**Product:** a floor-standing automatic stir-fry cooker. An induction-heated drum turns the food, the cook tips it by hand, and the cabinet underneath has a sink.

**Who and why**
- Canteens and small restaurants that cook one batch after another with few trained wok cooks.
- One person fills, cooks, empties and rinses at one spot.

**Cooking**
- Batches up to 5 kg.
- Drum speed up to 40 rpm, with 15 N·m peak torque for sticky food.
- 4.5 kW from 220 V single phase; drum wall held at 250 °C.
- Settings for soaking, cooking and pouring. Each holds against 60 N·m about the tilt axis when someone leans on the cooking head.
- Tipping a full batch takes no more than 150 N at the handle.
- Pours into a 312 × 206 × 76 mm food pan standing in the sink.

**Size and mass**
- Fits a bay 650 mm wide and 950 mm deep, hoses and handles included.
- No higher than 1,600 mm at any setting.
- No more than 90 kg.
- The work surface bears a 20 kg pot.

**Cleaning and safety**
- Rinsed with a spray gun after each batch.
- The drum comes out from the front with one spanner; what is lifted weighs no more than 10 kg.
- Emergency stop within reach of a hand or knee from the front.

**Connections**
- IEC 60309 socket, 32 A.
- G1/2 water, G1 1/2 sink waste, floor drain.

**Making**
- 400 a year, middle price range.
- The maker is a stainless catering-equipment shop.
- Few dedicated tools can be paid back at this volume; welding and grinding hours are the main labour cost.

---

**What the bay leaves for the drum**

Width comes first. The drum needs a coil and a shell around it, and something on each side to hang it from. With a drum 360 mm inside, the head is 410 mm wide and the uprights measure 480 mm over all. The cabinet is 520 mm wide, and the gun's hose makes it just under 590 mm. A 450 mm drum would add 90 mm to all of that and miss the 650 mm bay, so 360 mm it is, 300 mm deep.

I consider carrying the mouth on rollers. They would sit in grease and heat, and would have to be cleared whenever the drum comes out. An overhung drum has to prove its bearings instead. Drum, rim, hub, backing disc and comb weigh about 8.6 kg and put 13 N·m on the front bearing. Food of 49 N adds 9.7 N·m in the middle of the drum, and up to 17 N·m at the lip as it pours. Over bearing centres 26 mm apart that is 1.15 kN at the rear and about 1.3 kN at the front. A 6204 has a static rating of some 6.6 kN, so the rollers go.

The drum is ferritic stainless, because the coil needs magnetic steel. It is spun from 2 mm sheet and PTFE coated. The hub is welded to the floor and to a backing disc 220 × 4 mm, which spreads the load over the thin floor. A comb with six teeth breaks up the food.

**Turning it**

If the whole 5 kg clung to the wall at axis height, it would need 49 N × 0.18 m = 8.8 N·m. A 60 W motor at 3,000 rpm gives 0.19 N·m; through 75:1 at 66 % that is 9.4 N·m at 40 rpm. The driver's current limit allows 15 N·m. The motor's keyed shaft sits in the spindle's socket with 0.1 mm of play, so it passes torque and the 6204s carry the drum.

A 5 mm cross pin drives the hub, and an M12 dome nut inside the drum holds it. The cook holds the drum, undoes the nut and pulls the drum out.

**Where to put the tilt axis**

The head weighs about 30 kg. Hinged at its rear edge, it would hang some 0.17 m ahead of the pivot: 50 N·m, or 400 N at the middle of the grip, 126 mm out. I put the axis through the head, close to its balance, 26 mm below the drum's axis. I estimate that 15 N·m remains when loaded, which is 119 N at the grip. There is no counterweight or gas spring to maintain.

The axis stands 1,090 mm high and 520 mm behind the front edge. Five notches 26° apart give 76°, 50° and 24° above level, and 2° and 28° below. At the lowest, the lip is 372 mm behind the front edge, over a sink that ends at 400 mm. The lower corners of the head pass 26 mm over the drip tray.

**Holding 60 N·m with a thumb release**

A collar on the lever drops into notches in a fixed index drum. It bears about 33.5 mm from the axis, so 60 N·m is 1.8 kN, 0.9 kN on each of two flanks. Tapered notches would take up play. But with 20° flanks and ordinary friction, the load would push the collar out with about 1.8 kN × tan 11.5° = 365 N, and a spring that a thumb can press gives 9 to 16 N. So the flanks are square, and I accept a little play.

The teeth are 5.8 mm thick at the bore. Taking that thickness right through the 6 mm wall, they see about 80 MPa. The lever is a 14 × 9 mm tube: 60 N·m over 223 mm³ is 270 MPa, so it is 420 stainless, hardened. The ends of the slot stop the lever 4° beyond the last notches.

**Heat, and keeping mains out of the head**

4.5 kW at 220 V is 20.5 A, within a 32 A socket. With the inverter in the head, mains and a large heat sink would swing with the food. I put it in the cabinet instead, in a closed aluminium box, with its heat sink in a separate air duct. The price is two litz leads at 46 A that must cross the tilt joint. They rise inside the left upright with earth, motor and signal cables, and pass through a hollow shaft with a 25 mm bore. A sheet duct shields them from the drum.

The coil lies under the lower third of the drum, 13 mm from its wall, behind a mica mat. Two fans cool it from below. One infrared sensor holds 250 °C, and a second opens the contactor at 280 °C. A collar on the front plate reaches 8 mm in under the drum's rim, so water running off the rim drops outside it.

**A cabinet from sheet and tube**

At 400 a year, most of the sheet pieces are 304 stainless, laser cut and folded. The frame is sawn 25 mm tube with a 1.2 mm wall. The longest tubes under the drip tray are the two 504 mm bearers: a 20 kg pot on the middle of one gives 24.7 N·m, or 29 MPa. Hard tools go only where folding fails. The drip tray and sink are drawn because welded corners there would cost grinding, and the apron panels are pressed. The coil former is moulded bakelite, because it must be curved, insulating and heat-proof. Shafts and bosses are turned. Motor, fans, bearings, switchgear, screen, gun and valve are bought.

The stop button is sunk under the fascia's nose, about 550 mm up, with 6 mm standing proud. It drops the heat and the motor; the fans run on. Left to run down, the drum would carry the comb's teeth on against a hand in the mouth. So a relay on the control board drops out with the same 24 V line and joins the motor's windings through resistors, which brakes the drum. The resistors keep the braking current within the driver's limit.

**Putting it together**

The cabinet is welded first and the head is built on the bench. The right upright is bolted down, the head slides into it, and the left upright follows. The left one stands on slots, which set the end play, and short bronze bushes with 0.2 mm of play forgive welding error. Inverter and control box go in through the door opening, and the drum goes on from the front. For service, the rear cover comes off, and a fan is unscrewed from below and drawn out at the back.

**Check against the brief**

- Batch 5 kg: met by the bearings, about 1.3 kN against 6.6 kN. Level with the lip, the drum holds about 4 litres at 24° and 15 at 50°, so a wet full batch must be cooked at 50°.
- 40 rpm: met, 3,000 / 75. 15 N·m peak: to be tested, as the driver's limit only just reaches it at the assumed 66 %. If it falls short, driver and power supply must give more current.
- 4.5 kW: met at the supply. I expect the drum to take all of it only with a full batch at 24°; to be tested, at 50° too.
- 250 °C: to be tested, with the inverter's cooling. PTFE bears about 260 °C for long, so hot spots will shorten the coat's life; if any are found, the coil must be reshaped.
- Settings for soaking, cooking and pouring: met, with five notches.
- Hold 60 N·m: to be tested. Teeth and lever have the strength; the plates behind the tilt shafts are estimated at 130 MPa. But 240 N on the drum's lip, with drum and food, bends the spindle by 97 N·m at its pin hole: up to 215 MPa over 450 mm³, above 304's yield of about 205 MPa. It needs a stronger steel before the test.
- Tipping force 150 N: to be tested; estimate 119 N.
- Pour into the pan: met with the pan pushed to the back of the sink, where the lip is 20 mm inside its rear wall. Drips off the rim can miss the pan and land in the sink, only about 3 mm inside its rear wall. Missed for a full batch in one go: the pan holds about 4 litres, so 5 kg needs a second pan. My question to the buyer, to be settled before release: will two pans do, or may a larger one stand in the sink? How completely the drum empties at 28° is to be tested.
- Bay 650 × 950 mm: met, under 590 × 840 mm.
- Height 1,600 mm: met, about 1,420 mm as the mouth swings past 50°.
- Mass 90 kg: to be tested; the pieces add up to about 76 kg.
- 20 kg pot: met in the rails and bearers, 29 MPa against 205 MPa; the tray's 1 mm sheet between them is to be tested.
- Drum out with one spanner, 10 kg: met, 8.6 kg.
- Rinsing after each batch: gun and sink are there; how well the head keeps spray out is to be tested.
- Stop within reach: met, 550 mm up at the front. Connections: met, with 32 A plug, G1/2 valve, G1 1/2 waste and a hose to the floor drain.
- Middle price: not costed. Tools, welding and grinding must be priced for 400 a year before release.

Weak spots still open: the drip tray is flat, so some water has to be wiped into the sink; it needs a fall. Without the fans, heat soaking back may open the coil's cut-out, set at 120 °C, within minutes. So the controller must run them on after cooking until the heat sensor reads the drum below 100 °C, which isn't in the model yet; in a power cut the cut-out may still open, and whether its thermal fuse survives must be worked out.

How far the braked drum still runs on after a stop must be measured with a full batch before release, because the comb's teeth can hurt a hand in the mouth until it stands still. The pan is open too: the model has no second or larger one.

design.py (build123d, millimetres) builds the pieces and their assembly, and ends with product, the parts list, where each made piece names the folder of its shop programs. Its other words: bodies: what moves as one, the first standing still; joins: how the copies of a body hold; joints: a tree, each at 0 in the pose drawn; after: joints that move first; holds_by: the pair that keeps a setting, or hand, or load; stops: copies that meet at the end of a range; springs: their two ends; cables: drawn only; order: each copy with the way it comes from, and how far; show: about six seconds of the product at work; carries: the load of its use; yearly: how many are made in a year; spec: the ratings, loads, sizes and flows of such a product; drives: what moves each axis; tools: tool points with their payload. Part 1 of 4:

FILE: design.py
"""Drum stir-fry machine: an induction-heated drum spins in a head that is tilted by hand, on a cabinet with a sink."""
from math import acos, asin, atan2, cos, degrees, hypot, radians, sin, sqrt, tan

from build123d import *


# ---- Sheet
THIN, SHEET, STOUT, WALL, PLATE, HEAVY = 1.0, 1.2, 1.5, 2.0, 3.0, 4.0
CLINCH_HOLE = {4: 5.4, 5: 6.4, 6: 8.7}
STANDOFF_HOLE = {3: 4.2, 4: 7.1}
PILOT = 3.2  # for 4.2 tapping screws

# ---- Cabinet
WIDTH, DEPTH, TOP, BASE = 520, 690, 780, 88
SKIRT, NOSE_R = 38, 10
UNDER_TOP = TOP - SHEET
FRAME_X, FRAME_FRONT, FRAME_REAR = 255, 92, 668
POST, POST_WALL, ANGLE = 25, 1.2, 40
POST_X, FRONT_POST_Y, REAR_POST_Y = FRAME_X - POST / 2, FRAME_FRONT + POST / 2, FRAME_REAR - POST / 2
FLOOR_Z = BASE + POST
FACE_Y, RAIL_LOW, RAIL_TOP = 48, 455, 519
APRON_LOW, APRON_LAP = RAIL_TOP + 1, 25
PANEL, PANEL_AT, PANEL_DEEP = (430, 138), (352, 645), 2  # the pressed panel in each apron
FASCIA_LEAN, FASCIA_FACE, FASCIA_NOSE, FASCIA_KNEE, FASCIA_CHIN, FASCIA_TUCK = 18, 141, -6, 611, 568, 534
SCREEN, SCREEN_UP, SCREEN_STUDS = (177, 102), 66, (196, 80)
GASKET, GASKET_SEAT, WASTE_GASKET, WASTE_SEAT = 2, 1.6, 1.5, 1.2  # free and squeezed
RECESS, RECESS_Y, RECESS_DEEP, RECESS_R, RECESS_EDGE = (386, 590), 359, 15, 12, 5
TRAY_Z = UNDER_TOP - RECESS_DEEP - THIN  # underside of the drip tray
SINK, SINK_Y, SINK_R, SINK_EDGE = (356, 266), 267, 40, 6
SINK_DEEP, SINK_FOOT_R, WASTE_D, PIPE_D, PIPE_LOW = 120, 20, 47.8, 40, 60  # G1 1/2 waste
WELL_D, WELL_FLOOR_D, WELL_DEEP = 92, 76, 4  # sinks the waste under the sink's floor, so that a pan stands flat
WASTE_Z = TRAY_Z - SINK_DEEP - WELL_DEEP
LAP = 8  # of drawn flanges under their windows
LEG_D, LEG_X, LEG_FRONT, LEG_REAR, FOOT_D, FOOT_H = 50, 212, 82, 638, 36, 18
LEG_PLATE, LEG_IN = (86, 86), 30
DOOR_X, DOOR_THICK, DOOR_GAP, DOOR_LIP = 254, 40, 3, 24
DOOR_LOW, DOOR_TOP = BASE + DOOR_GAP, RAIL_LOW - DOOR_GAP
HINGE = (-245, 61)
HANDLE_X, HANDLE_Z, HANDLE_PITCH, HANDLE_OUT, HANDLE_BAR, HANDLE_R = 226, 272, 108, 22, (6, 22), 9
CATCH_Z = 272
BACK_SCREW_Z = (130, 420, 710)
STOP_HOLE, WASTE_HOLE, GLAND_HOLE = 22.4, 49, {16: 16.4, 25: 25.4}  # for a 22 mm push button, a G1 1/2 waste and cable glands
CORD_AT, VALVE_AT, STOP_X = (-110, 205), (130, 600), 170
STOP_CUP, STOP_CUP_R = (50, 19), 4
CORD_D, LITZ_D, SIGNAL_D, PANEL_D, POWER_D, TWIN_D, WIRE_D = 14, 6, 6, 5, 4, 3.6, 2.5  # cables
STOP_CUP_HOLE = STOP_CUP[0] + 2 * THIN + 0.1
TIE_X, TIE_Y, TIE_Z = 240, (290, 450), 530
LOUVRE, LOUVRE_PITCH, LOUVRE_COUNT, LOUVRE_WINDOW, LOUVRE_LAP = (70, 10, 5), (80, 20), (3, 4), (240, 84), 12
BACK_LOUVRES, HEAD_LOUVRES = (70, 290), (0, -120)
PAN, PAN_AT = (296, 190, 76), (94, 102)

# ---- Control box, on two cross rails at the back
BOX, BOX_Z, BOX_LIP, BOX_SCREWS, LID_SCREWS = (340, 260, 90), 255, 18, (300, 200), (280, 242)
DIN_Y, DIN_LONG, DIN_SCREWS = 50, 280, 260
TERMINALS_X, BREAKER_X, CONTACTOR_X, FUSE_X, SUPPLY_X = -110, -75, -35, -4, 62
BOX_GROMMETS, BOX_EARTH = ((-145, 35), (135, 45)), (-150, -30)
CONTROL_BOARD, CONTROL_HOLES, CONTROL_AT, CONTROL_UP, PCB = (130, 80), (120, 70), (50, -70), 10, 1.6
BRAKE_RELAY, BRAKE_RELAY_AT = (29, 12.7, 15.7), (-10, -12)  # on the control board

# ---- Inverter, in a closed box over the control box; its heat sink stands behind it in an air duct
INVERTER_BOX, INVERTER_Z, INVERTER_LID_SCREWS, INVERTER_BOX_SCREWS, INVERTER_EARTH = (300, 250, 76), 600, (260, 232), (270, 196), (-70, -104)
MAINS_GLAND, LEAD_GLAND, SIGNAL_GLAND = (-20, 21), (24, 41), (96, 52)  # in the box's floor
AIR_DUCT, AIR_DUCT_FLANGE, AIR_DUCT_SCREWS = (324, 168, 50), 24, (BOX_SCREWS[0], 150)
INVERTER, INVERTER_HOLES, INVERTER_PROPS, INVERTER_UP = (260, 180), (246, 166), ((22, 50), (-12, -68)), 10
FINS, FIN_PITCH, FIN_T, FIN_HIGH, FIN_BASE, FIN_LONG, FIN_X, FIN_SCREWS = 28, 6, 1.2, 40, 7, 160, -45, (140, 144)
BRIDGE_AT, IGBT_AT, THERMISTOR_AT, POWER_T = (-85, -24), ((-22, 66), (-22, 18)), (-22, -24), 5  # their screws in the heat sink
PAD, PAD_AT, PAD_T = (96, 123), (-56, 15), 0.3
DRIVER_BOARD, DRIVER_HOLES, DRIVER_AT, DRIVER_UP = (76, 56), (66, 46), (78, -55), 15  # over the inverter board

# ---- Axes
PIVOT_Y, PIVOT_Z, TILT = 520, 1090, 24
NOTCH_PITCH, NOTCHES = 26, 5  # the middle notch is at TILT
DRUM_UP = 26  # the drum's axis over the tilt axis

# ---- Uprights, about the tilt axis
UPRIGHT_IN, UPRIGHT_OUT, UPRIGHT_HALF, UPRIGHT_R = 218, 240, 94, 36
SOLE_Z = TOP - PIVOT_Z
SEAM_Z, TOE_Z, TOE_X, INSTEP_R, TOE_R = SOLE_Z + 28, SOLE_Z + 15, 198, 12, 3
SOLE_T, BOLT_X, BOLT_PITCH, BOLT_HOLE, BOLT_SLOT, BEARER_PITCH, DUCT = 10, 228, 150, 9, 13, 96, (15, 60)
DUCT_X = (UPRIGHT_IN + UPRIGHT_OUT) / 2
BOSS_D, BOSS_IN = 64, 214
BOSS_OUT = UPRIGHT_OUT + 0.5  # index drum and cap bear on the boss, clear of the sheet
BOSS_LONG = BOSS_OUT - BOSS_IN
# One short bush a side, with 0.2 of play: the shafts may lie 1.3 degrees askew in the welded uprights
JOURNAL, JOURNAL_PLAY, BUSH_D, BUSH_LONG, BUSH_FLANGE, END_PLAY = 30, 0.15, 34, 8, (40, 2), 0.3
STUB_PCD, STUB_BORE, CAP_SCREWS, THRUST_D = 48, 25, 44, 44
CAP_D, CAP_T = 58, 5

# ---- Tilt lock and lever
INDEX_D, INDEX_BORE, INDEX_LONG, INDEX_FLOOR, INDEX_PCD, INDEX_CHORD = 74, 62, 36, 3.5, 51, 11
SLOT_Z, LEVER_D, LEVER_BORE, LEVER_END = 17, 14, 9, 180
LEVER_X = BOSS_OUT + SLOT_Z
COVER_T = 4
COLLAR_D, COLLAR_BODY, COLLAR_WING, COLLAR_LONG, COLLAR_AT, LOCK_TRAVEL, PIN_D = 22, (14.8, 17.6), 8, 7.5, 28.5, 8, 3
NOTCH, NOTCH_R, SLOT_W = (COLLAR_D + 3, COLLAR_WING + 0.2), 2.5, COLLAR_BODY[0] + 0.8
PIN_AT = COLLAR_AT + COLLAR_LONG / 2
ROD_D, ROD_FROM, ROD_THREAD = 8.5, 26, 14
KNOB_D, KNOB_AT, KNOB_FLAT = 40, 226, 18
GRIP_D, GRIP_FROM, GRIP_LONG = 25, 80, 92
SPRING_D, SPRING_WIRE, SPRING_COILS, SPRING_FREE = 13, 1, 6, 39
SPRING_LONG = KNOB_AT - KNOB_FLAT - LEVER_END
GUN_AT, GUN_D = (257, 520, 955), 18  # the gun's shoulder, on its holder
HOLDER, HOLDER_TIP, HOLDER_TIP_ANGLE = (16, 20, 16), 13, 60  # from the gun outward, rearward and forward

# ---- Head: origin on the tilt axis, the mouth toward -y
HEAD_X, HEAD_FRONT, HEAD_REAR, LEDGE_Z, LEDGE_X, BELLY_Z, BELLY_R, BELLY_X = 205, -198, 175, 78, 185, -164, 60, 126
VENT_X, VENT_KNEE, VENT_LOW_X, VENT_Z, CHIN_LEAN = 153, -185, 129, -241, 18
SLOT, SLOT_PITCH, SLOT_COUNT = (33, 5), (44, 12), (7, 4)
FAN_Y, FAN, FAN_T, FAN_PITCH, GRILLE_RINGS, GRILLE_SLOT, GRILLE_SPOKE = (-70, 80), 120, 25, 105, (20, 31, 42, 53), 6.5, 7
FAN_SCREW = (5, 12, 6.6)  # thread, length and head
IN_X, IN_FRONT = HEAD_X - STOUT, HEAD_FRONT + STOUT
BULKHEAD_Y, CHEEK = 80, (150, 120)
HOOP_W, HOOP_R, HOOD_SCREWS = 20, HEAD_X - SHEET, (-45, 0, 45)
HOOP_Y = (IN_FRONT + HOOP_W / 2, HEAD_REAR - HOOP_W / 2)
VENT_SCREW_X, VENT_SCREW_Y = 137, (-160, -10, 140)
LUG, LUG_HOLE, LUG_Z, LUG_X, LUG_ANGLE = 22, 13, (-80, 40), 90, 22.5
MOUTH_D, MOUTH_COLLAR = 374, 34  # the front plate's hole, and the collar round it, which reaches in under the drum's rim
MOTOR_COVER, MOTOR_WINDOW, MOTOR_SLOTS = (134, 116), 122, (2, 9)
CABLE_DUCT, CABLE_DUCT_FLANGE, CABLE_DUCT_STUDS = (26, 50, 12.5), 19, ((30, -36), (30, 36))  # inside: ahead of the tilt axis, high and deep
HEAD_GROMMET, HEAD_GROMMET_X, HEAD_EARTH = (11, 40), -192.5, (-150, -60)  # on the bulkhead
COIL_TERMINALS_AT, COIL_TERMINALS_SCREWS = (-46, -85), 84
STRIP_AT, STRIP_SCREWS, TILT_SWITCH_AT, TILT_SWITCH_SCREWS = (-120, 80), 90, (90, 120), 30

# ---- Heater
FORMER_R, FORMER_T, FORMER_ARC, FORMER_Y, FORMER_X = 192, 3, 55, (-186, 30), 183
MICA_T, COIL_T, COIL, COIL_EYE, FERRITE, FERRITE_ANGLES = 3, 6, (290, 200), (130, 40), (15, 180, 5), (-42, -30, -18, -6, 6, 18, 30, 42)
COIL_Y = sum(FORMER_Y) / 2
FORMER_Z = DRUM_UP - FORMER_R * cos(radians(FORMER_ARC))  # top of the former's ears
COIL_SCREW_X, COIL_SCREWS, COIL_RAIL = 173, 160, (42, 22, 200)
# Two infrared heads look at the drum's wall beside the coil, toward the mouth, where the heated band runs dry first: the left one controls the heat, the right one cuts it out
SENSOR_ANGLE, SENSOR_Y, SENSOR_R, SENSOR_WINDOW, SENSOR_BODY, SENSOR_BRACKET = 49, -53, 211, 16, (18, 20), 28

# ---- Drum: origin in the middle of its floor, z toward the mouth
DRUM_D, DRUM_DEEP, DRUM_Y, RIM_D, RIM_SLOPE, RIM_SKIRT, RIM_BACK = 360, 300, 50, 402, 14, 8, 4
DRUM_FOOT_R, DRUM_HUB_D, DRUM_HUB_FLANGE, DRUM_HUB_Z, DRUM_SEAT_Z = 50, 36, (90, 4), (-27, 12), 4
BACKING_D, DRIVE_PIN, DRIVE_PIN_Z, DRIVE_SLOT, NUT_SEAL = 220, (5, 32), -22, (5.6, 8), (12.7, 20, 1.5)
TEETH, TOOTH_PITCH, TOOTH_W, TOOTH_LONG, COMB_BACK, COMB_Z, COMB_BEND, COMB_ANGLE = 6, 34, 10, 55, 20, 155, 30, 160

# ---- Spindle: z from the housing's nose toward the motor
HOUSING_Y, HOUSING_LONG, HOUSING_D, HOUSING_REAR_D, HOUSING_WAIST, HOUSING_FLANGE, SPIGOT_D = 78, 96, 120, 146, 68, 12, 50
HOUSING_FACE = BULKHEAD_Y + PLATE - HOUSING_Y
BEARING, BEARING_Z, SPACER, SEAL = (20, 47, 14), 12, 12, (35, 7)  # 6204; shaft seal 20 x 35 x 7
BEARINGS_END = BEARING_Z + 2 * BEARING[2] + SPACER
NOSE_D, NOSE_PITCH, NOSE_RELIEF, NOSE_LONG, SOCKET_D, SOCKET_LONG = 12, 1.75, (9.4, 3), 21, 28, 35
# 90 mm parallel-shaft gearhead, 5GU pattern: its shaft and boss lie 18 under the middle of its body
MOTOR_PCD, MOTOR_SIDE, MOTOR_UP, GEARHEAD, MOTOR_LONG, MOTOR_SHAFT, MOTOR_BOSS = 104, 90, 18, 58, 54, (15, 38), (34, 7)
MOTOR_HOLES_AT, MOTOR_PLUG, PILOT_RING_D = (0, -MOTOR_UP), (-53, -59, 76), 52

STAND = (Align.CENTER, Align.CENTER, Align.MIN)
HANG = (Align.CENTER, Align.CENTER, Align.MAX)
X, Y, Z = Vector(1, 0, 0), Vector(0, 1, 0), Vector(0, 0, 1)


# ======================================================================== Sketches and shapes that many pieces share
def across_x(x):
    """The plane in which (y, z) is sketched."""
    return Plane.YZ.offset(x)


def across_y(y):
    """The plane in which (x, z) is sketched."""
    return Plane.XZ.offset(-y)


def polar(r, angle):
    return r * cos(radians(angle)), r * sin(radians(angle))


def corners(pitch, at=(0, 0)):
    return [(at[0] + i * pitch[0] / 2, at[1] + j * pitch[1] / 2) for j in (-1, 1) for i in (-1, 1)]


def bolt_circle(d, at=(0, 0)):
    return corners((d / sqrt(2), d / sqrt(2)), at)


def outline(points, radii=0):
    """A closed outline, with a radius for all corners or for each."""
    radii = radii if isinstance(radii, (list, tuple)) else [radii] * len(points)
    with BuildSketch() as sketch:
        with BuildLine():
            Polyline(*points, close=True)
        make_face()
        for point, r in zip(points, radii):
            if r:
                fillet(sketch.vertices().sort_by_distance((*point, 0))[0], r)
    return sketch.sketch


def folded(points, t, radii=None):
    """The section of bent sheet: one face follows the points, the metal lies to their left, and the radii are inside radii."""
    line = [Vector(*p) for p in points]
    ways = [(b - a).normalized() for a, b in zip(line, line[1:])]
    lefts = [Z.cross(w) for w in ways]
    mitres = [lefts[0], *((a + b) / (1 + a.dot(b)) for a, b in zip(lefts, lefts[1:])), lefts[-1]]
    other = [tuple(p + m * t)[:2] for p, m in zip(line, mitres)]
    turns = [a.cross(b).Z > 0 for a, b in zip(ways, ways[1:])]
    radii = radii or [t] * len(turns)
    near = [0, *(r + t * left for r, left in zip(radii, turns)), 0]
    far = [0, *(r + t * (not left) for r, left in zip(radii, turns)), 0]
    return outline([*points, *other[::-1]], near + far[::-1])


def arch(r, t, half_angle, toward=90):
    """The section of rolled sheet, with inside radius r."""
    angles = (toward - half_angle, toward, toward + half_angle)
    with BuildSketch() as sketch:
        with BuildLine():
            for radius in (r, r + t):
                ThreePointArc(*(polar(radius, a) for a in angles))
            for a in angles[::2]:
                Line(polar(r, a), polar(r + t, a))
        make_face()
    return sketch.sketch


def half_section(points, radii=0):
    """Points (radius, z), ready to be revolved about z."""
    return Plane.XZ * outline(points, radii)


def sleeve(bore, d, long, lead=0.4):
    """The half section of a ring with broken edges."""
    a, b = bore / 2, d / 2
    return half_section([(a + lead, 0), (b - lead, 0), (b, lead), (b, long - lead), (b - lead, long), (a + lead, long), (a, long - lead), (a, lead)])


def grille():
    """Rings of slots between four spokes."""
    with BuildSketch() as sketch:
        for r in GRILLE_RINGS:
            half = 45 - degrees(asin((GRILLE_SPOKE + GRILLE_SLOT) / 2 / r))
            for k in range(4):
                SlotArc(Edge.make_three_point_arc(*(polar(r, 45 + 90 * k + a) for a in (-half, 0, half))), GRILLE_SLOT)
    return sketch.sketch


def bowl(size, corner, deep, foot_r, edge_r, flange, t=THIN):
    """A drawn bowl with its flange's top at z = 0; size, corner, deep and foot_r are those of the inside."""
    w, l = size
    with BuildPart() as part:
        with BuildSketch():
            RectangleRounded(w + 2 * t, l + 2 * t, corner + t)
        extrude(amount=-deep - t)
        fillet(part.faces().sort_by(Axis.Z)[0].edges(), foot_r + t)
        with BuildSketch():
            RectangleRounded(w + 2 * (edge_r + flange), l + 2 * (edge_r + flange), corner + edge_r + flange)
        extrude(amount=-t)
        fillet(part.faces().filter_by(Plane.XY).sort_by(Axis.Z)[-2].inner_wires()[0].edges(), edge_r - t)
        with BuildPart(mode=Mode.SUBTRACT) as hollow:
            with BuildSketch():
                RectangleRounded(w, l, corner)
            extrude(amount=-deep)
            fillet(hollow.faces().sort_by(Axis.Z)[0].edges(), foot_r)
        fillet(part.faces().filter_by(Plane.XY).sort_by(Axis.Z)[-1].inner_wires()[0].edges(), edge_r)
    return part.part


def facing(point, way, x_way=None):
    """A place with its z along way."""
    return Plane(origin=point, x_dir=x_way, z_dir=way).location


# ======================================================================== Cabinet
def post_section():
    with BuildSketch() as sketch:
        RectangleRounded(POST, POST, 2 * POST_WALL)
        RectangleRounded(POST - 2 * POST_WALL, POST - 2 * POST_WALL, POST_WALL, mode=Mode.SUBTRACT)
    return sketch.sketch


POST_LONG, CROSS_LONG, ANGLE_LONG = UNDER_TOP - BASE, 2 * (FRAME_X - POST), FRAME_REAR - FRAME_FRONT - 2 * POST
BEARER_LONG = 2 * (FRAME_X - PLATE)
CATCH_POST_HOLES = [(0, -POST / 2, CATCH_Z - BASE)]
REAR_POST_HOLES = [(0, POST / 2, z - BASE) for z in BACK_SCREW_Z]
BOX_RAIL_HOLES = [(0, -POST / 2, (CROSS_LONG + side * BOX_SCREWS[0]) / 2) for side in (-1, 1)]


def frame_tube(long, holes=()):
    with BuildPart() as part:
        extrude(post_section(), amount=long)
        for hole in holes:
            with Locations(facing(hole, (*hole[:2], 0))):
                Cylinder(PILOT / 2, 3, align=HANG, mode=Mode.SUBTRACT)
    return part.part


def make_hinge_post():
    return frame_tube(POST_LONG)


def make_catch_post():
    return frame_tube(POST_LONG, CATCH_POST_HOLES)


def make_rear_post():
    return frame_tube(POST_LONG, REAR_POST_HOLES)


def make_cross_rail():
    return frame_tube(CROSS_LONG)


def make_bearer():
    """Two lie under the drip tray, from angle to angle: they take a push on the head"""
    return frame_tube(BEARER_LONG)


def make_box_rail():
    return frame_tube(CROSS_LONG, BOX_RAIL_HOLES)


def bolt_holes(side, at):
    """For an upright's bolts. The left upright stands on slots, and is pushed up to the head before it is bolted down."""
    with BuildSketch() as sketch:
        with Locations(at), GridLocations(0, BOLT_PITCH, 1, 2):
            if side < 0:
                SlotOverall(BOLT_SLOT, BOLT_HOLE)
            else:
                Circle(BOLT_HOLE / 2)
    return sketch.sketch


def top_angle(side):
    """Folded, under the worktop's rim; it takes an upright's bolts. The heel lies along y."""
    with BuildPart() as part:
        extrude(across_y(FRAME_FRONT + POST - PIVOT_Y) * folded([(0, -ANGLE), (0, 0), (-ANGLE, 0)], PLATE, [4]), amount=ANGLE_LONG, dir=Y)
        with BuildSketch():
            add(bolt_holes(side, (BOLT_X - FRAME_X, 0)))
            if side < 0:
                with Locations((DUCT_X - FRAME_X, 0)):
                    SlotOverall(DUCT[1], DUCT[0], rotation=90)
        extrude(amount=-PLATE, mode=Mode.SUBTRACT)
        if side < 0:
            mirror(about=Plane.YZ, mode=Mode.REPLACE)
    return part.part


def make_left_angle():
    return top_angle(-1)


def make_right_angle():
    return top_angle(1)


def make_floor():
    """An upturned tray, notched round the posts."""
    long, notch = FRAME_REAR - FRAME_FRONT, POST + 0.2
    with BuildPart() as part:
        section = folded([(FRAME_X, -POST), (FRAME_X, 0), (-FRAME_X, 0), (-FRAME_X, -POST)], THIN)
        extrude(across_y(notch) * section, amount=long - 2 * notch, dir=Y)
        section = folded([(long, -POST), (long, 0), (0, 0), (0, -POST)], THIN)
        extrude(across_x(0) * section, amount=FRAME_X - notch, both=True)
        with Locations((0, SINK_Y - FRAME_FRONT)):
            Hole(PIPE_D / 2 + 1)
    return part.part


def leg_plate(pivot):
    with BuildPart() as part:
        with BuildSketch():
            with Locations((0, LEG_PLATE[1] / 2 - LEG_IN)):
                RectangleRounded(*LEG_PLATE, 4)
            Circle(4, mode=Mode.SUBTRACT)  # vents the leg while it is welded
            if pivot:
                with Locations((HINGE[0] + LEG_X, HINGE[1] - LEG_FRONT)):
                    Circle(CLINCH_HOLE[6] / 2, mode=Mode.SUBTRACT)
        extrude(amount=-PLATE)
    return part.part


def make_leg_plate():
    return leg_plate(False)


def make_hinge_plate():
    return leg_plate(True)


LEG_LONG = BASE - PLATE - FOOT_H
LEG_SEAT = (47, 32)  # bored for the foot, which is 0.08 tight


def make_leg():
    with BuildPart() as part:
        a, b, seat = LEG_D / 2 - WALL, LEG_D / 2, LEG_SEAT[0] / 2
        revolve(half_section([(seat + 0.4, 0), (b, 0), (b, LEG_LONG), (a, LEG_LONG), (a, LEG_SEAT[1] + 1), (seat, LEG_SEAT[1]), (seat, 0.4)]), Axis.Z)
    return part.part


def make_foot():
    """Its plug has sprung ribs and a levelling thread"""
    plug = LEG_SEAT[0] / 2 + 0.04
    with BuildPart() as part:
        revolve(half_section([(0, 0), (FOOT_D / 2, 0), (FOOT_D / 2, FOOT_H - 2), (LEG_D / 2, FOOT_H - 2), (LEG_D / 2, FOOT_H), (plug, FOOT_H), (plug, FOOT_H + 28),
                              (plug - 1, FOOT_H + 30), (15, FOOT_H + 30), (15, 6), (0, 6)], [0, 7] + [0] * 9), Axis.Z)
    return part.part


def make_side_panel():
    high = APRON_LOW + APRON_LAP
    with BuildPart() as part:
        extrude(across_x(0) * outline([(FRAME_FRONT, BASE), (FRAME_REAR, BASE), (FRAME_REAR, high), (FACE_Y + 4, high), (FACE_Y + 4, RAIL_TOP), (FACE_Y, RAIL_TOP),
                                       (FACE_Y, RAIL_LOW), (FRAME_FRONT, RAIL_LOW)]), amount=THIN, dir=X)
    return part.part


def make_front_rail():
    with BuildPart() as part:
        section = folded([(FRAME_FRONT, RAIL_TOP), (FACE_Y, RAIL_TOP), (FACE_Y, RAIL_LOW), (FRAME_FRONT, RAIL_LOW)], THIN)
        extrude(across_x(0) * section, amount=FRAME_X, both=True)
        with Locations((*HINGE, RAIL_LOW)):
            Cylinder(CLINCH_HOLE[6] / 2, THIN, align=STAND, mode=Mode.SUBTRACT)
        with Locations((*HINGE, RAIL_TOP)):
            Cylinder(7, THIN, align=HANG, mode=Mode.SUBTRACT)  # for the upper pivot screw and its key
    return part.part


FASCIA_WAY = Vector(0, sin(radians(FASCIA_LEAN)), cos(radians(FASCIA_LEAN)))
FASCIA_BROW = (FASCIA_NOSE + FASCIA_FACE * FASCIA_WAY.Y, FASCIA_KNEE + FASCIA_FACE * FASCIA_WAY.Z)
FASCIA_LINE = [(FASCIA_BROW[0], UNDER_TOP), FASCIA_BROW, (FASCIA_NOSE, FASCIA_KNEE), (FASCIA_NOSE, FASCIA_CHIN), (FACE_Y, FASCIA_TUCK), (FACE_Y, APRON_LOW)]
SCREEN_PLANE = Plane(origin=Vector(0, FASCIA_NOSE, FASCIA_KNEE) + FASCIA_WAY * SCREEN_UP, x_dir=X, z_dir=X.cross(FASCIA_WAY))

CHIN, TUCK = (Vector(STOP_X, *at) for at in FASCIA_LINE[3:5])
STOP_PLANE = Plane(origin=(CHIN + TUCK) / 2, x_dir=X, z_dir=(TUCK - CHIN).cross(X))  # the slope under the fascia's nose


def make_fascia():
    with BuildPart() as part:
        extrude(across_x(0) * folded(FASCIA_LINE, SHEET), amount=FRAME_X + THIN, both=True)
        with BuildSketch(SCREEN_PLANE):
            RectangleRounded(SCREEN[0] + 0.6, SCREEN[1] + 0.6, 1)
        extrude(amount=-SHEET, mode=Mode.SUBTRACT)
        with Locations(STOP_PLANE):
            Cylinder(STOP_CUP_HOLE / 2, SHEET, align=HANG, mode=Mode.SUBTRACT)
    return part.part


def apron_outline():
    top = UNDER_TOP - 0.5
    return outline([(FASCIA_BROW[0], top), *FASCIA_LINE[1:], (FRAME_REAR, APRON_LOW), (FRAME_REAR, top)], [0, 0, 2 * SHEET, 2 * SHEET, 0, 0, 0, 0])


def apron_relief(blank, high):
    """A slab under z = 0 in the blank's outline, with the panel sunk into its top."""
    with BuildPart() as part:
        extrude(blank, amount=high, dir=-Z)
        with BuildSketch():
            with Locations(PANEL_AT):
                RectangleRounded(*PANEL, 12)
        extrude(amount=-PANEL_DEEP, taper=55, mode=Mode.SUBTRACT)
    return part.part


def apron_form(blank, side):
    """Drawn flat, with y up and the outer face on z = 0."""
    with BuildPart() as part:
        add(apron_relief(blank, 10))
        with Locations((0, 0, -THIN)):
            add(apron_relief(blank, 10), mode=Mode.SUBTRACT)
        if side < 0:
            mirror(about=Plane.YZ, mode=Mode.REPLACE)
    return part.part


def make_left_apron():
    return apron_form(apron_outline(), -1)


def make_stop_cup():
    """It sinks the stop button under the fascia's nose, on the lever's side, where a hand or a knee strikes it; z = 0 is its floor"""
    with BuildPart() as part:
        revolve(Plane.XZ * folded([(STOP_CUP[0] / 2, STOP_CUP[1]), (STOP_CUP[0] / 2, 0), (STOP_HOLE / 2, 0)], THIN, [STOP_CUP_R]), Axis.Z)
    return part.part


def make_right_apron():
    return apron_form(apron_outline(), 1)


def make_worktop():
    """A folded rim round the window of the drip tray; its corners are welded and ground."""
    half, bend = WIDTH / 2, 2 * SHEET
    with BuildPart() as part:
        section = folded([(DEPTH, -SKIRT), (DEPTH, 0), (0, 0), (0, -SKIRT)], SHEET, [SHEET, NOSE_R - SHEET])
        extrude(across_x(0) * section, amount=half - bend, both=True)
        section = folded([(half, -SKIRT), (half, 0), (-half, 0), (-half, -SKIRT)], SHEET)
        extrude(across_y(NOSE_R) * section, amount=DEPTH - NOSE_R - bend, dir=Y)
        ear = outline([(0, -SKIRT), (NOSE_R, -SKIRT), (NOSE_R, -bend), (0, -bend)], [0, 0, 0, NOSE_R - bend])
        for x in (-half, half - SHEET):
            extrude(across_x(x) * ear, amount=SHEET, dir=X)
        with BuildSketch():
            with Locations((0, RECESS_Y)):
                RectangleRounded(RECESS[0] + 2 * RECESS_EDGE, RECESS[1] + 2 * RECESS_EDGE, RECESS_R + RECESS_EDGE)
            for side in (-1, 1):
                add(bolt_holes(side, (side * BOLT_X, PIVOT_Y)))
            with Locations((-DUCT_X, PIVOT_Y)):
                SlotOverall(DUCT[1], DUCT[0], rotation=90)
        extrude(amount=-SHEET, mode=Mode.SUBTRACT)
    return part.part


def tray_form(flange=LAP):
    return bowl(RECESS, RECESS_R, RECESS_DEEP, 4, RECESS_EDGE, flange)


TRAY_WINDOW = (SINK[0] + 2 * SINK_EDGE, SINK[1] + 2 * SINK_EDGE, SINK_R + SINK_EDGE)


def make_drip_tray():
    with BuildPart() as part:
        add(tray_form())
        with BuildSketch():
            with Locations((0, SINK_Y - RECESS_Y)):
                RectangleRounded(*TRAY_WINDOW)
        extrude(amount=-2 * RECESS_DEEP, mode=Mode.SUBTRACT)
    return part.part


def sink_form(flange=LAP):
    with BuildPart() as part:
        add(bowl(SINK, SINK_R, SINK_DEEP, SINK_FOOT_R, SINK_EDGE, flange))
        for top, mode in ((-SINK_DEEP - THIN, Mode.ADD), (-SINK_DEEP, Mode.SUBTRACT)):
            with Locations((0, 0, top)):
                Cone(WELL_FLOOR_D / 2, WELL_D / 2, WELL_DEEP, align=HANG, mode=mode)
    return part.part


def make_sink():
    with BuildPart() as part:
        add(sink_form())
        Hole(WASTE_HOLE / 2)
    return part.part


def make_waste():
    with BuildPart() as part:
        tail = PIPE_D / 2 - WALL
        revolve(half_section([(0, 0), (21, 0), (22, WASTE_SEAT + 2), (35, WASTE_SEAT + 1), (35, WASTE_SEAT), (WASTE_D / 2, WASTE_SEAT), (WASTE_D / 2, -22), (tail, -22), (tail, -48), (tail - 1, -50),
                              (tail - 2, -50), (tail - 2, -1), (0, -1)]), Axis.Z)
        with PolarLocations(10, 8):
            Hole(2.5)
        Hole(2.5)
    return part.part


def make_waste_washer():
    with BuildPart() as part:
        Cylinder(34, WASTE_GASKET, align=STAND)
        Hole(WASTE_D / 2)
    return part.part


PIPE_TOP = WASTE_Z - 22


def make_drain_pipe():
    with BuildPart() as part:
        Cylinder(PIPE_D / 2, PIPE_TOP - PIPE_LOW, align=STAND)
        Hole(0.97 * (PIPE_D / 2 - WALL))
    return part.part


def make_hose_clip():
    with BuildPart() as part:
        Cylinder(PIPE_D / 2 + 0.8, 12)
        with Locations(facing((PIPE_D / 2 + 4.5, 0, 0), Y)):
            Cylinder(4.4, 22)
        Hole(PIPE_D / 2)
    return part.part


def make_back_panel():
    with BuildPart() as part:
        with BuildSketch(across_y(0)):
            with Locations((0, (BASE + UNDER_TOP - 1) / 2)):
                RectangleRounded(2 * (FRAME_X + THIN), UNDER_TOP - 1 - BASE, 2)
            with Locations(*[(side * POST_X, z) for side in (-1, 1) for z in BACK_SCREW_Z]):
                Circle(2.4, mode=Mode.SUBTRACT)
            with Locations(CORD_AT):
                Circle(GLAND_HOLE[25] / 2, mode=Mode.SUBTRACT)
            with Locations(VALVE_AT):
                Circle(10.8, mode=Mode.SUBTRACT)
            with Locations(BACK_LOUVRES):
                RectangleRounded(*LOUVRE_WINDOW, 4, mode=Mode.SUBTRACT)
            with Locations((FIN_X, INVERTER_Z)):
                add(grille(), mode=Mode.SUBTRACT)  # the inverter's fan blows out here; the louvres let the air in
        extrude(amount=THIN, dir=Y)
    return part.part


LOUVRE_PLATE = tuple(v + 2 * LOUVRE_LAP for v in LOUVRE_WINDOW)


def louvre_hood():
    long, wide, high = LOUVRE
    with BuildPart() as part:
        extrude(across_x(0) * outline([(-wide / 2, 0), (wide / 2, 0), (-wide / 2, high)]), amount=long / 2, both=True)
        extrude(across_y(0) * outline([(-long / 2, 0), (long / 2, 0), (long / 2 - high, high), (high - long / 2, high)]), amount=wide, both=True, mode=Mode.INTERSECT)
    return part.part


def make_louvre_plate():
    """Its louvres open toward -y, which is downward."""
    hood = louvre_hood()
    with BuildPart() as part:
        Box(*LOUVRE_PLATE, THIN, align=STAND)
        with Locations((0, 0, THIN)), GridLocations(*LOUVRE_PITCH, *LOUVRE_COUNT):
            add(hood)
        with GridLocations(*LOUVRE_PITCH, *LOUVRE_COUNT):
            add(hood, mode=Mode.SUBTRACT)
    return part.part


DOOR_EARTH = (-DOOR_X + 50, FACE_Y + THIN, CATCH_Z + 90)


def make_door():
    """A pan, with a lip on the right for the magnet."""
    back, bend = FACE_Y + DOOR_THICK, 2 * THIN
    with BuildPart() as part:
        section = folded([(-DOOR_X, back), (-DOOR_X, FACE_Y), (DOOR_X, FACE_Y), (DOOR_X, back), (DOOR_X - DOOR_LIP, back)], THIN)
        extrude(Plane.XY.offset(DOOR_LOW + bend) * section, amount=DOOR_TOP - DOOR_LOW - 2 * bend, dir=Z)
        section = folded([(back, DOOR_TOP), (FACE_Y, DOOR_TOP), (FACE_Y, DOOR_LOW), (back, DOOR_LOW)], THIN)
        extrude(across_x(0) * section, amount=DOOR_X - bend, both=True)
        with Locations((*HINGE, DOOR_TOP)):
            Hole(4)
        with Locations(*[facing((HANDLE_X, FACE_Y, HANDLE_Z + k * HANDLE_PITCH / 2), Y) for k in (-1, 1)]):
            Cylinder(1.7, THIN, align=STAND, mode=Mode.SUBTRACT)
    return part.part


def make_door_handle():
    """Flat bar, bent twice; its ends stand on z = 0 and are tapped M3."""
    t, w = HANDLE_BAR
    half, out = (HANDLE_PITCH + t) / 2, HANDLE_OUT + t / 2
    with BuildPart() as part:
        extrude(across_y(0) * folded([(half, 0), (half, out), (-half, out), (-half, 0)], t, [HANDLE_R - t / 2] * 2), amount=w / 2, both=True)
        with GridLocations(HANDLE_PITCH, 0, 2, 1):
            Cylinder(1.5, 7, align=STAND, mode=Mode.SUBTRACT)
            Cylinder(1.25, 9, align=STAND, mode=Mode.SUBTRACT)
    return part.part


def make_door_bush():
    """It is slit, and snaps behind the door's sheet."""
    flange = DOOR_GAP - 0.1
    with BuildPart() as part:
        revolve(half_section([(2.6, -flange), (7, -flange), (7, 0), (3.95, 0), (3.95, THIN + 0.1), (4.3, THIN + 0.1), (3.7, 5), (2.6, 5)]), Axis.Z)
        with PolarLocations(0, 2, angular_range=180):
            Box(10, 1, 5, align=STAND, mode=Mode.SUBTRACT)
    return part.part


PIVOT_THREAD, PIVOT_PIN = 5, 10


def make_pivot_screw():
    with BuildPart() as part:
        add(cap_screw(6, PIVOT_THREAD))
        Cylinder(2.5, PIVOT_THREAD + PIVOT_PIN, align=HANG)
        chamfer(part.edges().sort_by(Axis.Z)[0], 0.6)
    return part.part


def make_magnet():
    with BuildPart() as part:
        Cylinder(9, FRAME_FRONT - FACE_Y - DOOR_THICK, align=HANG)
        CounterSinkHole(2.2, 4.3, counter_sink_angle=90)
    return part.part


def make_touchscreen():
    """The glass is flush with z = 0."""
    back = -SHEET - GASKET_SEAT
    with BuildPart() as part:
        with BuildSketch():
            RectangleRounded(*SCREEN, 1)
        extrude(amount=back - 10)
        with BuildSketch(Plane.XY.offset(back)):
            RectangleRounded(SCREEN_STUDS[0] + 14, SCREEN[1] + 14, 3)
            with Locations(*corners(SCREEN_STUDS)):
                Circle(2.2, mode=Mode.SUBTRACT)
        extrude(amount=-2)
        with Locations((0, 0, back - 10)):
            Box(120, 70, 6, align=HANG)
    return part.part


def make_screen_gasket():
    with BuildPart() as part:
        with BuildSketch():
            RectangleRounded(SCREEN_STUDS[0] + 14, SCREEN[1] + 14, 3)
            RectangleRounded(SCREEN[0] + 0.6, SCREEN[1] + 0.6, 1, mode=Mode.SUBTRACT)
            with Locations(*corners(SCREEN_STUDS)):
                Circle(4.7, mode=Mode.SUBTRACT)  # round the washers that stop the squeeze
        extrude(amount=-GASKET)
    return part.part


def make_stop_button():
    with BuildPart() as part:
        revolve(half_section([(0, -45), (10, -45), (10, -14), (11, -14), (11, 0), (15, 0), (15, 8), (9, 8), (9, 15), (20, 15), (20, 25), (0, 25)], [0] * 10 + [7, 0]), Axis.Z)
    return part.part


def make_water_valve():
    """An angle valve on a G1/2 stub: the supply comes from +y, the gun's hose leaves toward +x."""
    with BuildPart() as part:
        revolve(half_section([(0, -12), (10.5, -12), (10.5, 0), (20, 0), (20, 3), (13, 5), (13, 42), (6, 42), (6, 48), (16, 48), (16, 62), (0, 62)], [0] * 10 + [3, 0]), Axis.Z)
        for way in (X, Y):
            with Locations(facing((0, 0, 28), way)):
                Cylinder(10.5, 32, align=STAND)
        for way in (X, Y):
            with Locations(facing((0, 0, 28), way)):
                Cylinder(6, 32, align=STAND, mode=Mode.SUBTRACT)
    return part.part


def make_food_pan():
    return bowl(PAN[:2], 22, PAN[2], 12, 3, 5, 0.7)


def make_spray_gun():
    """Its shoulder is on z = 0; the nozzle and the trigger are toward +x."""
    r = GUN_D / 2
    with BuildPart() as part:
        revolve(half_section([(0, -72), (r + 0.5, -72), (r + 0.5, -54), (r, -54), (r, 0), (13, 0), (13, 30), (7, 36), (7, 58), (0, 58)], [0, 0, 0, 0, 0, 1, 4, 0, 4, 0]), Axis.Z)
        with Locations(facing((0, 0, 49), (cos(radians(35)), 0, sin(radians(35))))):
            Cylinder(6, 12, align=STAND)
            with Locations((0, 0, 9)):
                Cylinder(12, 24, align=STAND)
            with Locations((0, 0, 31)):
                Cylinder(9, 2, align=STAND, mode=Mode.SUBTRACT)
        extrude(across_y(0) * folded([(4, 42), (18, 36), (19, -10), (16, -50)], 3, [4, 30]), amount=5, both=True)
        extrude(across_y(0) * outline([(16, 33), (28, 42), (26, 45), (14, 37)]), amount=3, both=True)
    return part.part


def make_gun_holder():
    """A fork for the gun's handle, open toward the front; the gun is lifted over its turned-up tips."""
    (out, rear, front), (ahead, up) = HOLDER, polar(HOLDER_TIP, HOLDER_TIP_ANGLE)
    with BuildPart() as part:
        extrude(across_x(out) * folded([(rear, 0), (-front, 0), (-front - ahead, up)], PLATE), amount=out + GUN_AT[0] - UPRIGHT_OUT, dir=-X)
        with BuildSketch():
            SlotCenterPoint((0, -front), (0, 0), GUN_D + 1.6)
        extrude(amount=HOLDER_TIP, both=True, mode=Mode.SUBTRACT)
        fillet(part.edges().filter_by(Axis.Z).group_by(Axis.Y)[-1].sort_by(Axis.X)[-1], 8)
    return part.part


# ======================================================================== Control box: z = 0 is its back, z points to the door
def box_body(size, t, lid_screws):
    """Back, floor and roof, with a lip on each of the last two for the lid's screws."""
    w, h, d = size
    with BuildPart() as part:
        section = folded([(BOX_LIP - h / 2, d), (-h / 2, d), (-h / 2, 0), (h / 2, 0), (h / 2, d), (h / 2 - BOX_LIP, d)], t)
        extrude(across_x(0) * section, amount=w / 2, both=True)
        with Locations(*[(x, y, d) for x, y in corners(lid_screws)]):
            Cylinder(CLINCH_HOLE[4] / 2, t, align=HANG, mode=Mode.SUBTRACT)
    return part.part


def box_lid(size, t, lid_screws, gap):
    """Front and both sides."""
    w, h, d = size
    half = w / 2 + t + gap
    with BuildPart() as part:
        extrude(across_y(0) * folded([(half, 1), (half, d + t), (-half, d + t), (-half, 1)], t), amount=h / 2, both=True)
        with Locations(*[(x, y, d) for x, y in corners(lid_screws)]):
            Hole(2.25)
    return part.part


BOX_GLAND = (MAINS_GLAND[0], AIR_DUCT[2] + MAINS_GLAND[1])  # plumb under the inverter's


def make_control_box():
    h = BOX[1]
    with BuildPart() as part:
        add(box_body(BOX, THIN, LID_SCREWS))
        with BuildSketch():
            with Locations(*corners(BOX_SCREWS)):
                Circle(2.4)
            with Locations((0, DIN_Y)), GridLocations(DIN_SCREWS, 0, 2, 1):
                Circle(CLINCH_HOLE[4] / 2)
            with Locations(*corners(CONTROL_HOLES, CONTROL_AT)):
                Circle(STANDOFF_HOLE[3] / 2)
            with Locations((CORD_AT[0], CORD_AT[1] - BOX_Z)):
                Circle(GROMMET_HOLE / 2)
        extrude(amount=THIN, mode=Mode.SUBTRACT)
        for d, places in ((GROMMET_HOLE, BOX_GROMMETS), (GLAND_HOLE[25], [BOX_GLAND])):
            with Locations(*[facing((x, h / 2, z), Y) for x, z in places]):
                Cylinder(d / 2, THIN, align=HANG, mode=Mode.SUBTRACT)
    return part.part


def make_control_lid():
    with BuildPart() as part:
        add(box_lid(BOX, THIN, LID_SCREWS, 1.2))
        with BuildSketch(Plane.XY.offset(BOX[2])):
            with Locations((SUPPLY_X, DIN_Y)), GridLocations(10, 0, 9, 1):
                SlotOverall(60, 3, rotation=90)
            with Locations(((BREAKER_X, DIN_Y))):
                RectangleRounded(34, 44, 2)  # the breaker is reset through it
        extrude(amount=THIN, mode=Mode.SUBTRACT)
    return part.part


def make_din_rail():
    """Top-hat rail 35 x 7.5 to EN 60715."""
    with BuildPart() as part:
        extrude(across_x(0) * outline([(-17.5, 7.5), (-17.5, 6.5), (-13.5, 6.5), (-13.5, 0), (13.5, 0), (13.5, 6.5), (17.5, 6.5), (17.5, 7.5), (12.5, 7.5), (12.5, 1), (-12.5, 1), (-12.5, 7.5)]),
                amount=DIN_LONG / 2, both=True)
        with GridLocations(DIN_SCREWS, 0, 2, 1):
            Hole(2.25)
    return part.part


def rail_device(wide, high, shoulder, front):
    """A modular device with two sprung catches that snap under the top-hat rail's flanges."""
    h, nose = high / 2, min(22.5, high / 4)
    with BuildPart() as part:
        half = outline([(0, 7.5), (14.5, 7.5), (14.5, 22), (17.5, 22), (17.5, 6.5), (16.9, 6.5), (16.9, 6), (17.5, 4), (18.9, 4), (18.9, 22), (21, 22), (21, 3), (h, 3), (h, shoulder),
                        (nose, shoulder), (nose, front), (0, front)])
        extrude(across_x(0) * half, amount=wide / 2, both=True)
        mirror(about=Plane.XZ)
    return part.part


def make_terminals():
    return rail_device(30, 56, 40, 48)


def make_breaker():
    with BuildPart() as part:
        add(rail_device(36, 86, 52, 74))
        with Locations((0, 5, 74)):
            Box(28, 8, 10, align=STAND)
    return part.part


def make_contactor():
    return rail_device(36, 86, 50, 68)


def make_supply_fuse():
    return rail_device(18, 86, 50, 68)


def make_power_supply():
    return rail_device(105, 90, 40, 62)


def bare_board(size, holes, hole_d):
    with BuildPart() as part:
        with BuildSketch():
            RectangleRounded(*size, 2)
            with Locations(*holes):
                Circle(hole_d / 2, mode=Mode.SUBTRACT)
        extrude(amount=PCB)
    return part.part


CONTROL_PLUGS = {"supply": (-46, 30), "contactor": (-58, 8), "stop": (-22, 33), "motor": (14, 31), "fan": (44, 33), "inverter": (57, 21), "head": (57, -6), "screen": (42, -33)}


def make_control_board():
    return bare_board(CONTROL_BOARD, corners(CONTROL_HOLES), 3.2)


def make_brake_relay():
    with BuildPart() as part:
        Box(*BRAKE_RELAY, align=STAND)
    return part.part


# ======================================================================== Inverter: z = 0 is the back of its box and the face of its heat sink
INVERTER_PLUGS = {"live": (-28, -56), "neutral": (-106, -77), "coil a": (14, 28), "coil b": (34.5, 28), "high": (-45, 40), "low": (-45, -10), "link": (4, -45)}
DRIVER_PLUGS = {"control": (SIGNAL_GLAND[0] - DRIVER_AT[0], -21), "high": (-8.6, 22), "low": (8, 14), "link": (-32, -3)}
DRIVER_POSTS = corners(DRIVER_HOLES, DRIVER_AT)
INVERTER_POSTS = [*corners(INVERTER_HOLES), *INVERTER_PROPS]
POWER_HOLES, KEY_HOLE = [BRIDGE_AT, *IGBT_AT, THERMISTOR_AT], 6.4
# The leads, from their package's screw, are bent up at two lengths, which keeps their pads 4 apart.
BRIDGE_PINS, IGBT_PINS, THERMISTOR_PINS = ((-12.5, -14), (-2.5, -18.5), (5, -18.5), (12.5, -14)), ((-5.45, -23.5), (0, -18.5), (5.45, -23.5)), ((-2.54, -16), (2.54, -16))
POWER_PINS = [[(at[0] + x, at[1] + y) for x, y in pins] for at, pins in zip(POWER_HOLES, (BRIDGE_PINS, IGBT_PINS, IGBT_PINS, THERMISTOR_PINS))]
LEAD_HOLE = 1.5
FIN_HOLES, DUCT_FAN_HOLES = corners(FIN_SCREWS, (FIN_X, 0)), corners((FAN_PITCH, FAN_PITCH), (FIN_X, 0))


def make_inverter_box():
    """The heat sink closes the window in its back, so that no cooling air passes the board."""
    with BuildPart() as part:
        add(box_body(INVERTER_BOX, STOUT, INVERTER_LID_SCREWS))
        with BuildSketch():
            with Locations(PAD_AT):
                RectangleRounded(PAD[0] + 2, PAD[1] + 2, 2)
            for d, places in ((4.5, FIN_HOLES + corners(INVERTER_BOX_SCREWS)), (STANDOFF_HOLE[4], INVERTER_POSTS), (5, [INVERTER_EARTH])):
                with Locations(*places):
                    Circle(d / 2)
        extrude(amount=STOUT, mode=Mode.SUBTRACT)
        for size, (x, z) in ((25, MAINS_GLAND), (25, LEAD_GLAND), (16, SIGNAL_GLAND)):
            with Locations(facing((x, -INVERTER_BOX[1] / 2, z), Y)):
                Cylinder(GLAND_HOLE[size] / 2, STOUT, align=STAND, mode=Mode.SUBTRACT)
    return part.part

def make_inverter_lid():
    return box_lid(INVERTER_BOX, STOUT, INVERTER_LID_SCREWS, STOUT + 0.1)


def make_air_duct():
    """Air enters at both ends, passes the fins, and leaves by the fan on its back."""
    long, high, deep = AIR_DUCT
    a, b, back = high / 2, high / 2 + AIR_DUCT_FLANGE, STOUT - deep
    with BuildPart() as part:
        extrude(across_x(0) * folded([(b, 0), (a, 0), (a, back), (-a, back), (-a, 0), (-b, 0)], STOUT), amount=long / 2, both=True)
        for d, places in ((FAN - 4, [(FIN_X, 0)]), (4.8, corners(AIR_DUCT_SCREWS)), (CLINCH_HOLE[4], corners(INVERTER_BOX_SCREWS))):
            with Locations(*places):
                Hole(d / 2)
        with Locations(*[(x, y, back) for x, y in DUCT_FAN_HOLES]):
            CounterSinkHole(FAN_SCREW[0] / 2 + 0.1, FAN_SCREW[2] / 2 + 0.05, STOUT, 90)
    return part.part


def make_inverter_board():
    with BuildPart() as part:
        add(bare_board(INVERTER, INVERTER_POSTS, 4.3))
        with Locations(*POWER_HOLES):
            Hole(KEY_HOLE / 2)  # for the screws of what lies under the board
        with Locations(*DRIVER_POSTS):
            Hole(1.6)
        with Locations(INVERTER_PLUGS["live"], INVERTER_PLUGS["neutral"]):
            Hole(2.15)  # under the screw terminals
        with Locations(*[at for pins in POWER_PINS for at in pins]):
            Hole(LEAD_HOLE / 2)
    return part.part


def make_driver_board():
    return bare_board(DRIVER_BOARD, corners(DRIVER_HOLES), 3.2)


def power_package(wide, back, front, pins):
    """It lies on the insulating pad, about its screw hole, with its leads bent up through the board."""
    tip = INVERTER_UP - PAD_T + PCB + 1
    with BuildPart() as part:
        with Locations((0, (back - front) / 2)):
            Box(wide, front + back, POWER_T, align=STAND)
        for x, y in pins:
            extrude(across_x(x) * outline([(-front, 2.4), (y - 0.3, 2.4), (y - 0.3, tip), (y + 0.3, tip), (y + 0.3, 3), (-front, 3)]), amount=0.5, both=True)
        Hole(1.7)
    return part.part


def make_bridge():
    return power_package(30, 9, 11, BRIDGE_PINS)


def make_igbt():
    return power_package(15.6, 6, 15, IGBT_PINS)


def make_thermistor():
    return power_package(10, 3, 12.5, THERMISTOR_PINS)


FINS_WIDE = (FINS - 1) * FIN_PITCH + FIN_T
HEAT_SINK_HOLES = {size: [(y, x - FIN_X) for x, y in places] for size, places in ((3, POWER_HOLES), (4, FIN_HOLES))}  # it lies turned over, its fins level


def make_heat_sink():
    """Bridge and IGBTs lose 135 W; with 0.36 m2 in 18 litres of air a second it runs 20 K over that air, and the junctions reach 130 C."""
    with BuildPart() as part:
        Box(FINS_WIDE, FIN_LONG, FIN_BASE, align=STAND)
        with GridLocations(FIN_PITCH, 0, FINS, 1):
            Box(FIN_T, FIN_LONG, FIN_BASE + FIN_HIGH, align=STAND)
        for size, places in HEAT_SINK_HOLES.items():
            with Locations(*places):
                Hole(size / 2)
    return part.part


def make_insulating_pad():
    with BuildPart() as part:
        with BuildSketch():
            with Locations(PAD_AT):
                RectangleRounded(*PAD, 2)
        extrude(amount=PAD_T)
        with Locations(*POWER_HOLES):
            Hole(1.6)
    return part.part


# ======================================================================== Uprights: drawn as the right one, about the tilt axis
UPRIGHT_LEAN = atan2(UPRIGHT_HALF, -SEAM_Z) - asin(UPRIGHT_R / hypot(UPRIGHT_HALF, SEAM_Z))
UPRIGHT_PEAK = [(UPRIGHT_HALF, SEAM_Z), (0, UPRIGHT_R / sin(UPRIGHT_LEAN)), (-UPRIGHT_HALF, SEAM_Z)]


def upright_outline():
    with BuildSketch() as sketch:
        add(outline([*UPRIGHT_PEAK, (-UPRIGHT_HALF, SOLE_Z), (UPRIGHT_HALF, SOLE_Z)], [0, UPRIGHT_R, 0, 0, 0]))
        Circle(BOSS_D / 2 + 0.1, mode=Mode.SUBTRACT)
    return sketch.sketch


def make_outer_plate():
    with BuildPart() as part:
        extrude(across_x(UPRIGHT_OUT) * upright_outline(), amount=WALL, dir=-X)
    return part.part


def make_inner_plate():
    """It sweeps inward at the bottom and forms the foot."""
    with BuildPart() as part:
        section = folded([(UPRIGHT_IN, 2 * UPRIGHT_R), (UPRIGHT_IN, TOE_Z), (TOE_X, TOE_Z), (TOE_X, SOLE_Z)], WALL, [INSTEP_R, TOE_R])
        extrude(across_y(0) * section, amount=UPRIGHT_HALF, both=True)
        extrude(across_x(UPRIGHT_OUT) * upright_outline(), amount=UPRIGHT_OUT, dir=-X, mode=Mode.INTERSECT)
    return part.part


def make_edge_band():
    with BuildPart() as part:
        extrude(across_x(UPRIGHT_IN + WALL) * folded(UPRIGHT_PEAK, WALL, [UPRIGHT_R - WALL]), amount=UPRIGHT_OUT - UPRIGHT_IN - 2 * WALL, dir=X)
    return part.part


def make_foot_cap():
    inner, outer, toe, top = UPRIGHT_IN + WALL, UPRIGHT_OUT - WALL, TOE_X + WALL, SEAM_Z - 0.5
    with BuildPart() as part:
        extrude(across_y(0) * outline([(outer, SOLE_Z), (outer, top), (inner, top), (inner, TOE_Z - WALL), (toe, TOE_Z - WALL), (toe, SOLE_Z)], [0, 0, 0, INSTEP_R + WALL, TOE_R, 0]),
                amount=WALL / 2, both=True)
    return part.part


def make_sole():
    """Inside the foot: it takes the two M8 bolts."""
    toe, outer = TOE_X + WALL, UPRIGHT_OUT - WALL
    with BuildPart() as part:
        with BuildSketch():
            with Locations(((toe + outer) / 2, 0)):
                Rectangle(outer - toe, 2 * (UPRIGHT_HALF - WALL))
            with Locations((BOLT_X, 0)), GridLocations(0, BOLT_PITCH, 1, 2):
                Circle(4, mode=Mode.SUBTRACT)
            with Locations((outer, 0)):
                RectangleRounded(2 * (outer - DUCT_X) + DUCT[0], DUCT[1], 4, mode=Mode.SUBTRACT)
        extrude(amount=SOLE_T)
    return part.part


INDEX_HOLES = [polar(INDEX_PCD / 2, angle) for angle in (-90, -30, 30, 90)]  # out of the collar's way


def make_lock_boss():
    with BuildPart() as part:
        revolve(sleeve(BUSH_D, BOSS_D, BOSS_LONG, 0.5), Axis.Z)
        with Locations(*[(x, y, BOSS_LONG) for x, y in INDEX_HOLES]):
            Hole(2.5, 11)
            Hole(2.1, 14)
    return part.part


CABLE_WINDOW, SLEEVE_R = (26, 13), 4.5
CABLE_WINDOW_Z = UPRIGHT_OUT - BOSS_IN - WALL - CABLE_WINDOW[1] / 2


def make_cable_boss():
    """The cables enter by its window from below, which is -y."""
    with BuildPart() as part:
        revolve(sleeve(BUSH_D, BOSS_D, BOSS_LONG, 0.5), Axis.Z)
        with Locations((0, 0, BOSS_LONG)), GridLocations(CAP_SCREWS, 0, 2, 1):
            Hole(2, 9)
            Hole(1.65, 12)
        with BuildSketch(across_y(0)):
            with Locations((0, CABLE_WINDOW_Z)):
                RectangleRounded(*CABLE_WINDOW, SLEEVE_R)
        extrude(amount=BOSS_D, mode=Mode.SUBTRACT)
    return part.part


def make_pivot_bush():
    """Pressed in, 0.08 tight, which closes its bore by as much; z = 0 is the back of its flange."""
    a, b, c, t = JOURNAL / 2 + 0.06, BUSH_D / 2 + 0.04, BUSH_FLANGE[0] / 2, BUSH_FLANGE[1]
    with BuildPart() as part:
        revolve(half_section([(a + 0.5, -t), (c - 0.3, -t), (c, 0.3 - t), (c, 0), (b, 0), (b, BUSH_LONG - 1), (b - 0.4, BUSH_LONG), (a + 0.4, BUSH_LONG), (a, BUSH_LONG - 0.4), (a, 0.5 - t)]), Axis.Z)
    return part.part


def make_pivot_cap():
    with BuildPart() as part:
        revolve(half_section([(0, 0), (CAP_D / 2, 0), (CAP_D / 2, CAP_T - 2), (CAP_D / 2 - 2, CAP_T), (0, CAP_T)]), Axis.Z)
        with Locations((0, 0, CAP_T)), GridLocations(CAP_SCREWS, 0, 2, 1):
            CounterSinkHole(2.25, 4.5, counter_sink_angle=90)
    return part.part


# ======================================================================== Tilt shafts and lock: z along the tilt axis, the lever toward -x
STUB_FLANGE = BOSS_IN - BUSH_FLANGE[1] - END_PLAY - HEAD_X
STUB_LEVER, STUB_TIP = LEVER_X - HEAD_X, BOSS_OUT + INDEX_LONG - COVER_T - HEAD_X


def stub_root():
    """Spigot and flange of both stub shafts, up to the journal."""
    r, back = JOURNAL / 2 - 0.03, -STOUT - PLATE
    return [(r - 0.5, back), (r, back + 0.5), (r, 0), (BOSS_D / 2 - 0.5, 0), (BOSS_D / 2, 0.5), (BOSS_D / 2, STUB_FLANGE - 0.5), (BOSS_D / 2 - 0.5, STUB_FLANGE),
            ((JOURNAL - JOURNAL_PLAY) / 2, STUB_FLANGE)]


def make_lock_shaft():
    """The lever is pushed through its reamed cross hole; the cover's screw pins the lever and keeps it from turning."""
    root = stub_root()
    r = root[-1][0]
    with BuildPart() as part:
        revolve(half_section([(0, root[0][1]), *root, (r, STUB_TIP - 0.8), (r - 0.8, STUB_TIP), (0, STUB_TIP)]), Axis.Z)
        with Locations(*bolt_circle(STUB_PCD)):
            Hole(3)
        with Locations((0, 0, STUB_TIP)):
            Hole(3, STUB_TIP - STUB_LEVER)
        with Locations(facing((0, 0, STUB_LEVER), X)):
            Hole(LEVER_D / 2)
    return part.part


def make_cable_shaft():
    root, tip, b = stub_root(), BOSS_IN + BUSH_LONG - HEAD_X, STUB_BORE / 2
    r, back = root[-1][0], root[0][1]
    with BuildPart() as part:
        revolve(half_section([(b + 1, back), *root, (r, tip - 0.8), (r - 0.8, tip), (b + 1, tip), (b, tip - 1), (b, back + 1)]), Axis.Z)
        with Locations(*bolt_circle(STUB_PCD)):
            Hole(3)
    return part.part


NOTCH_ANGLES = [NOTCH_PITCH * (k - (NOTCHES - 1) / 2) for k in range(NOTCHES)]
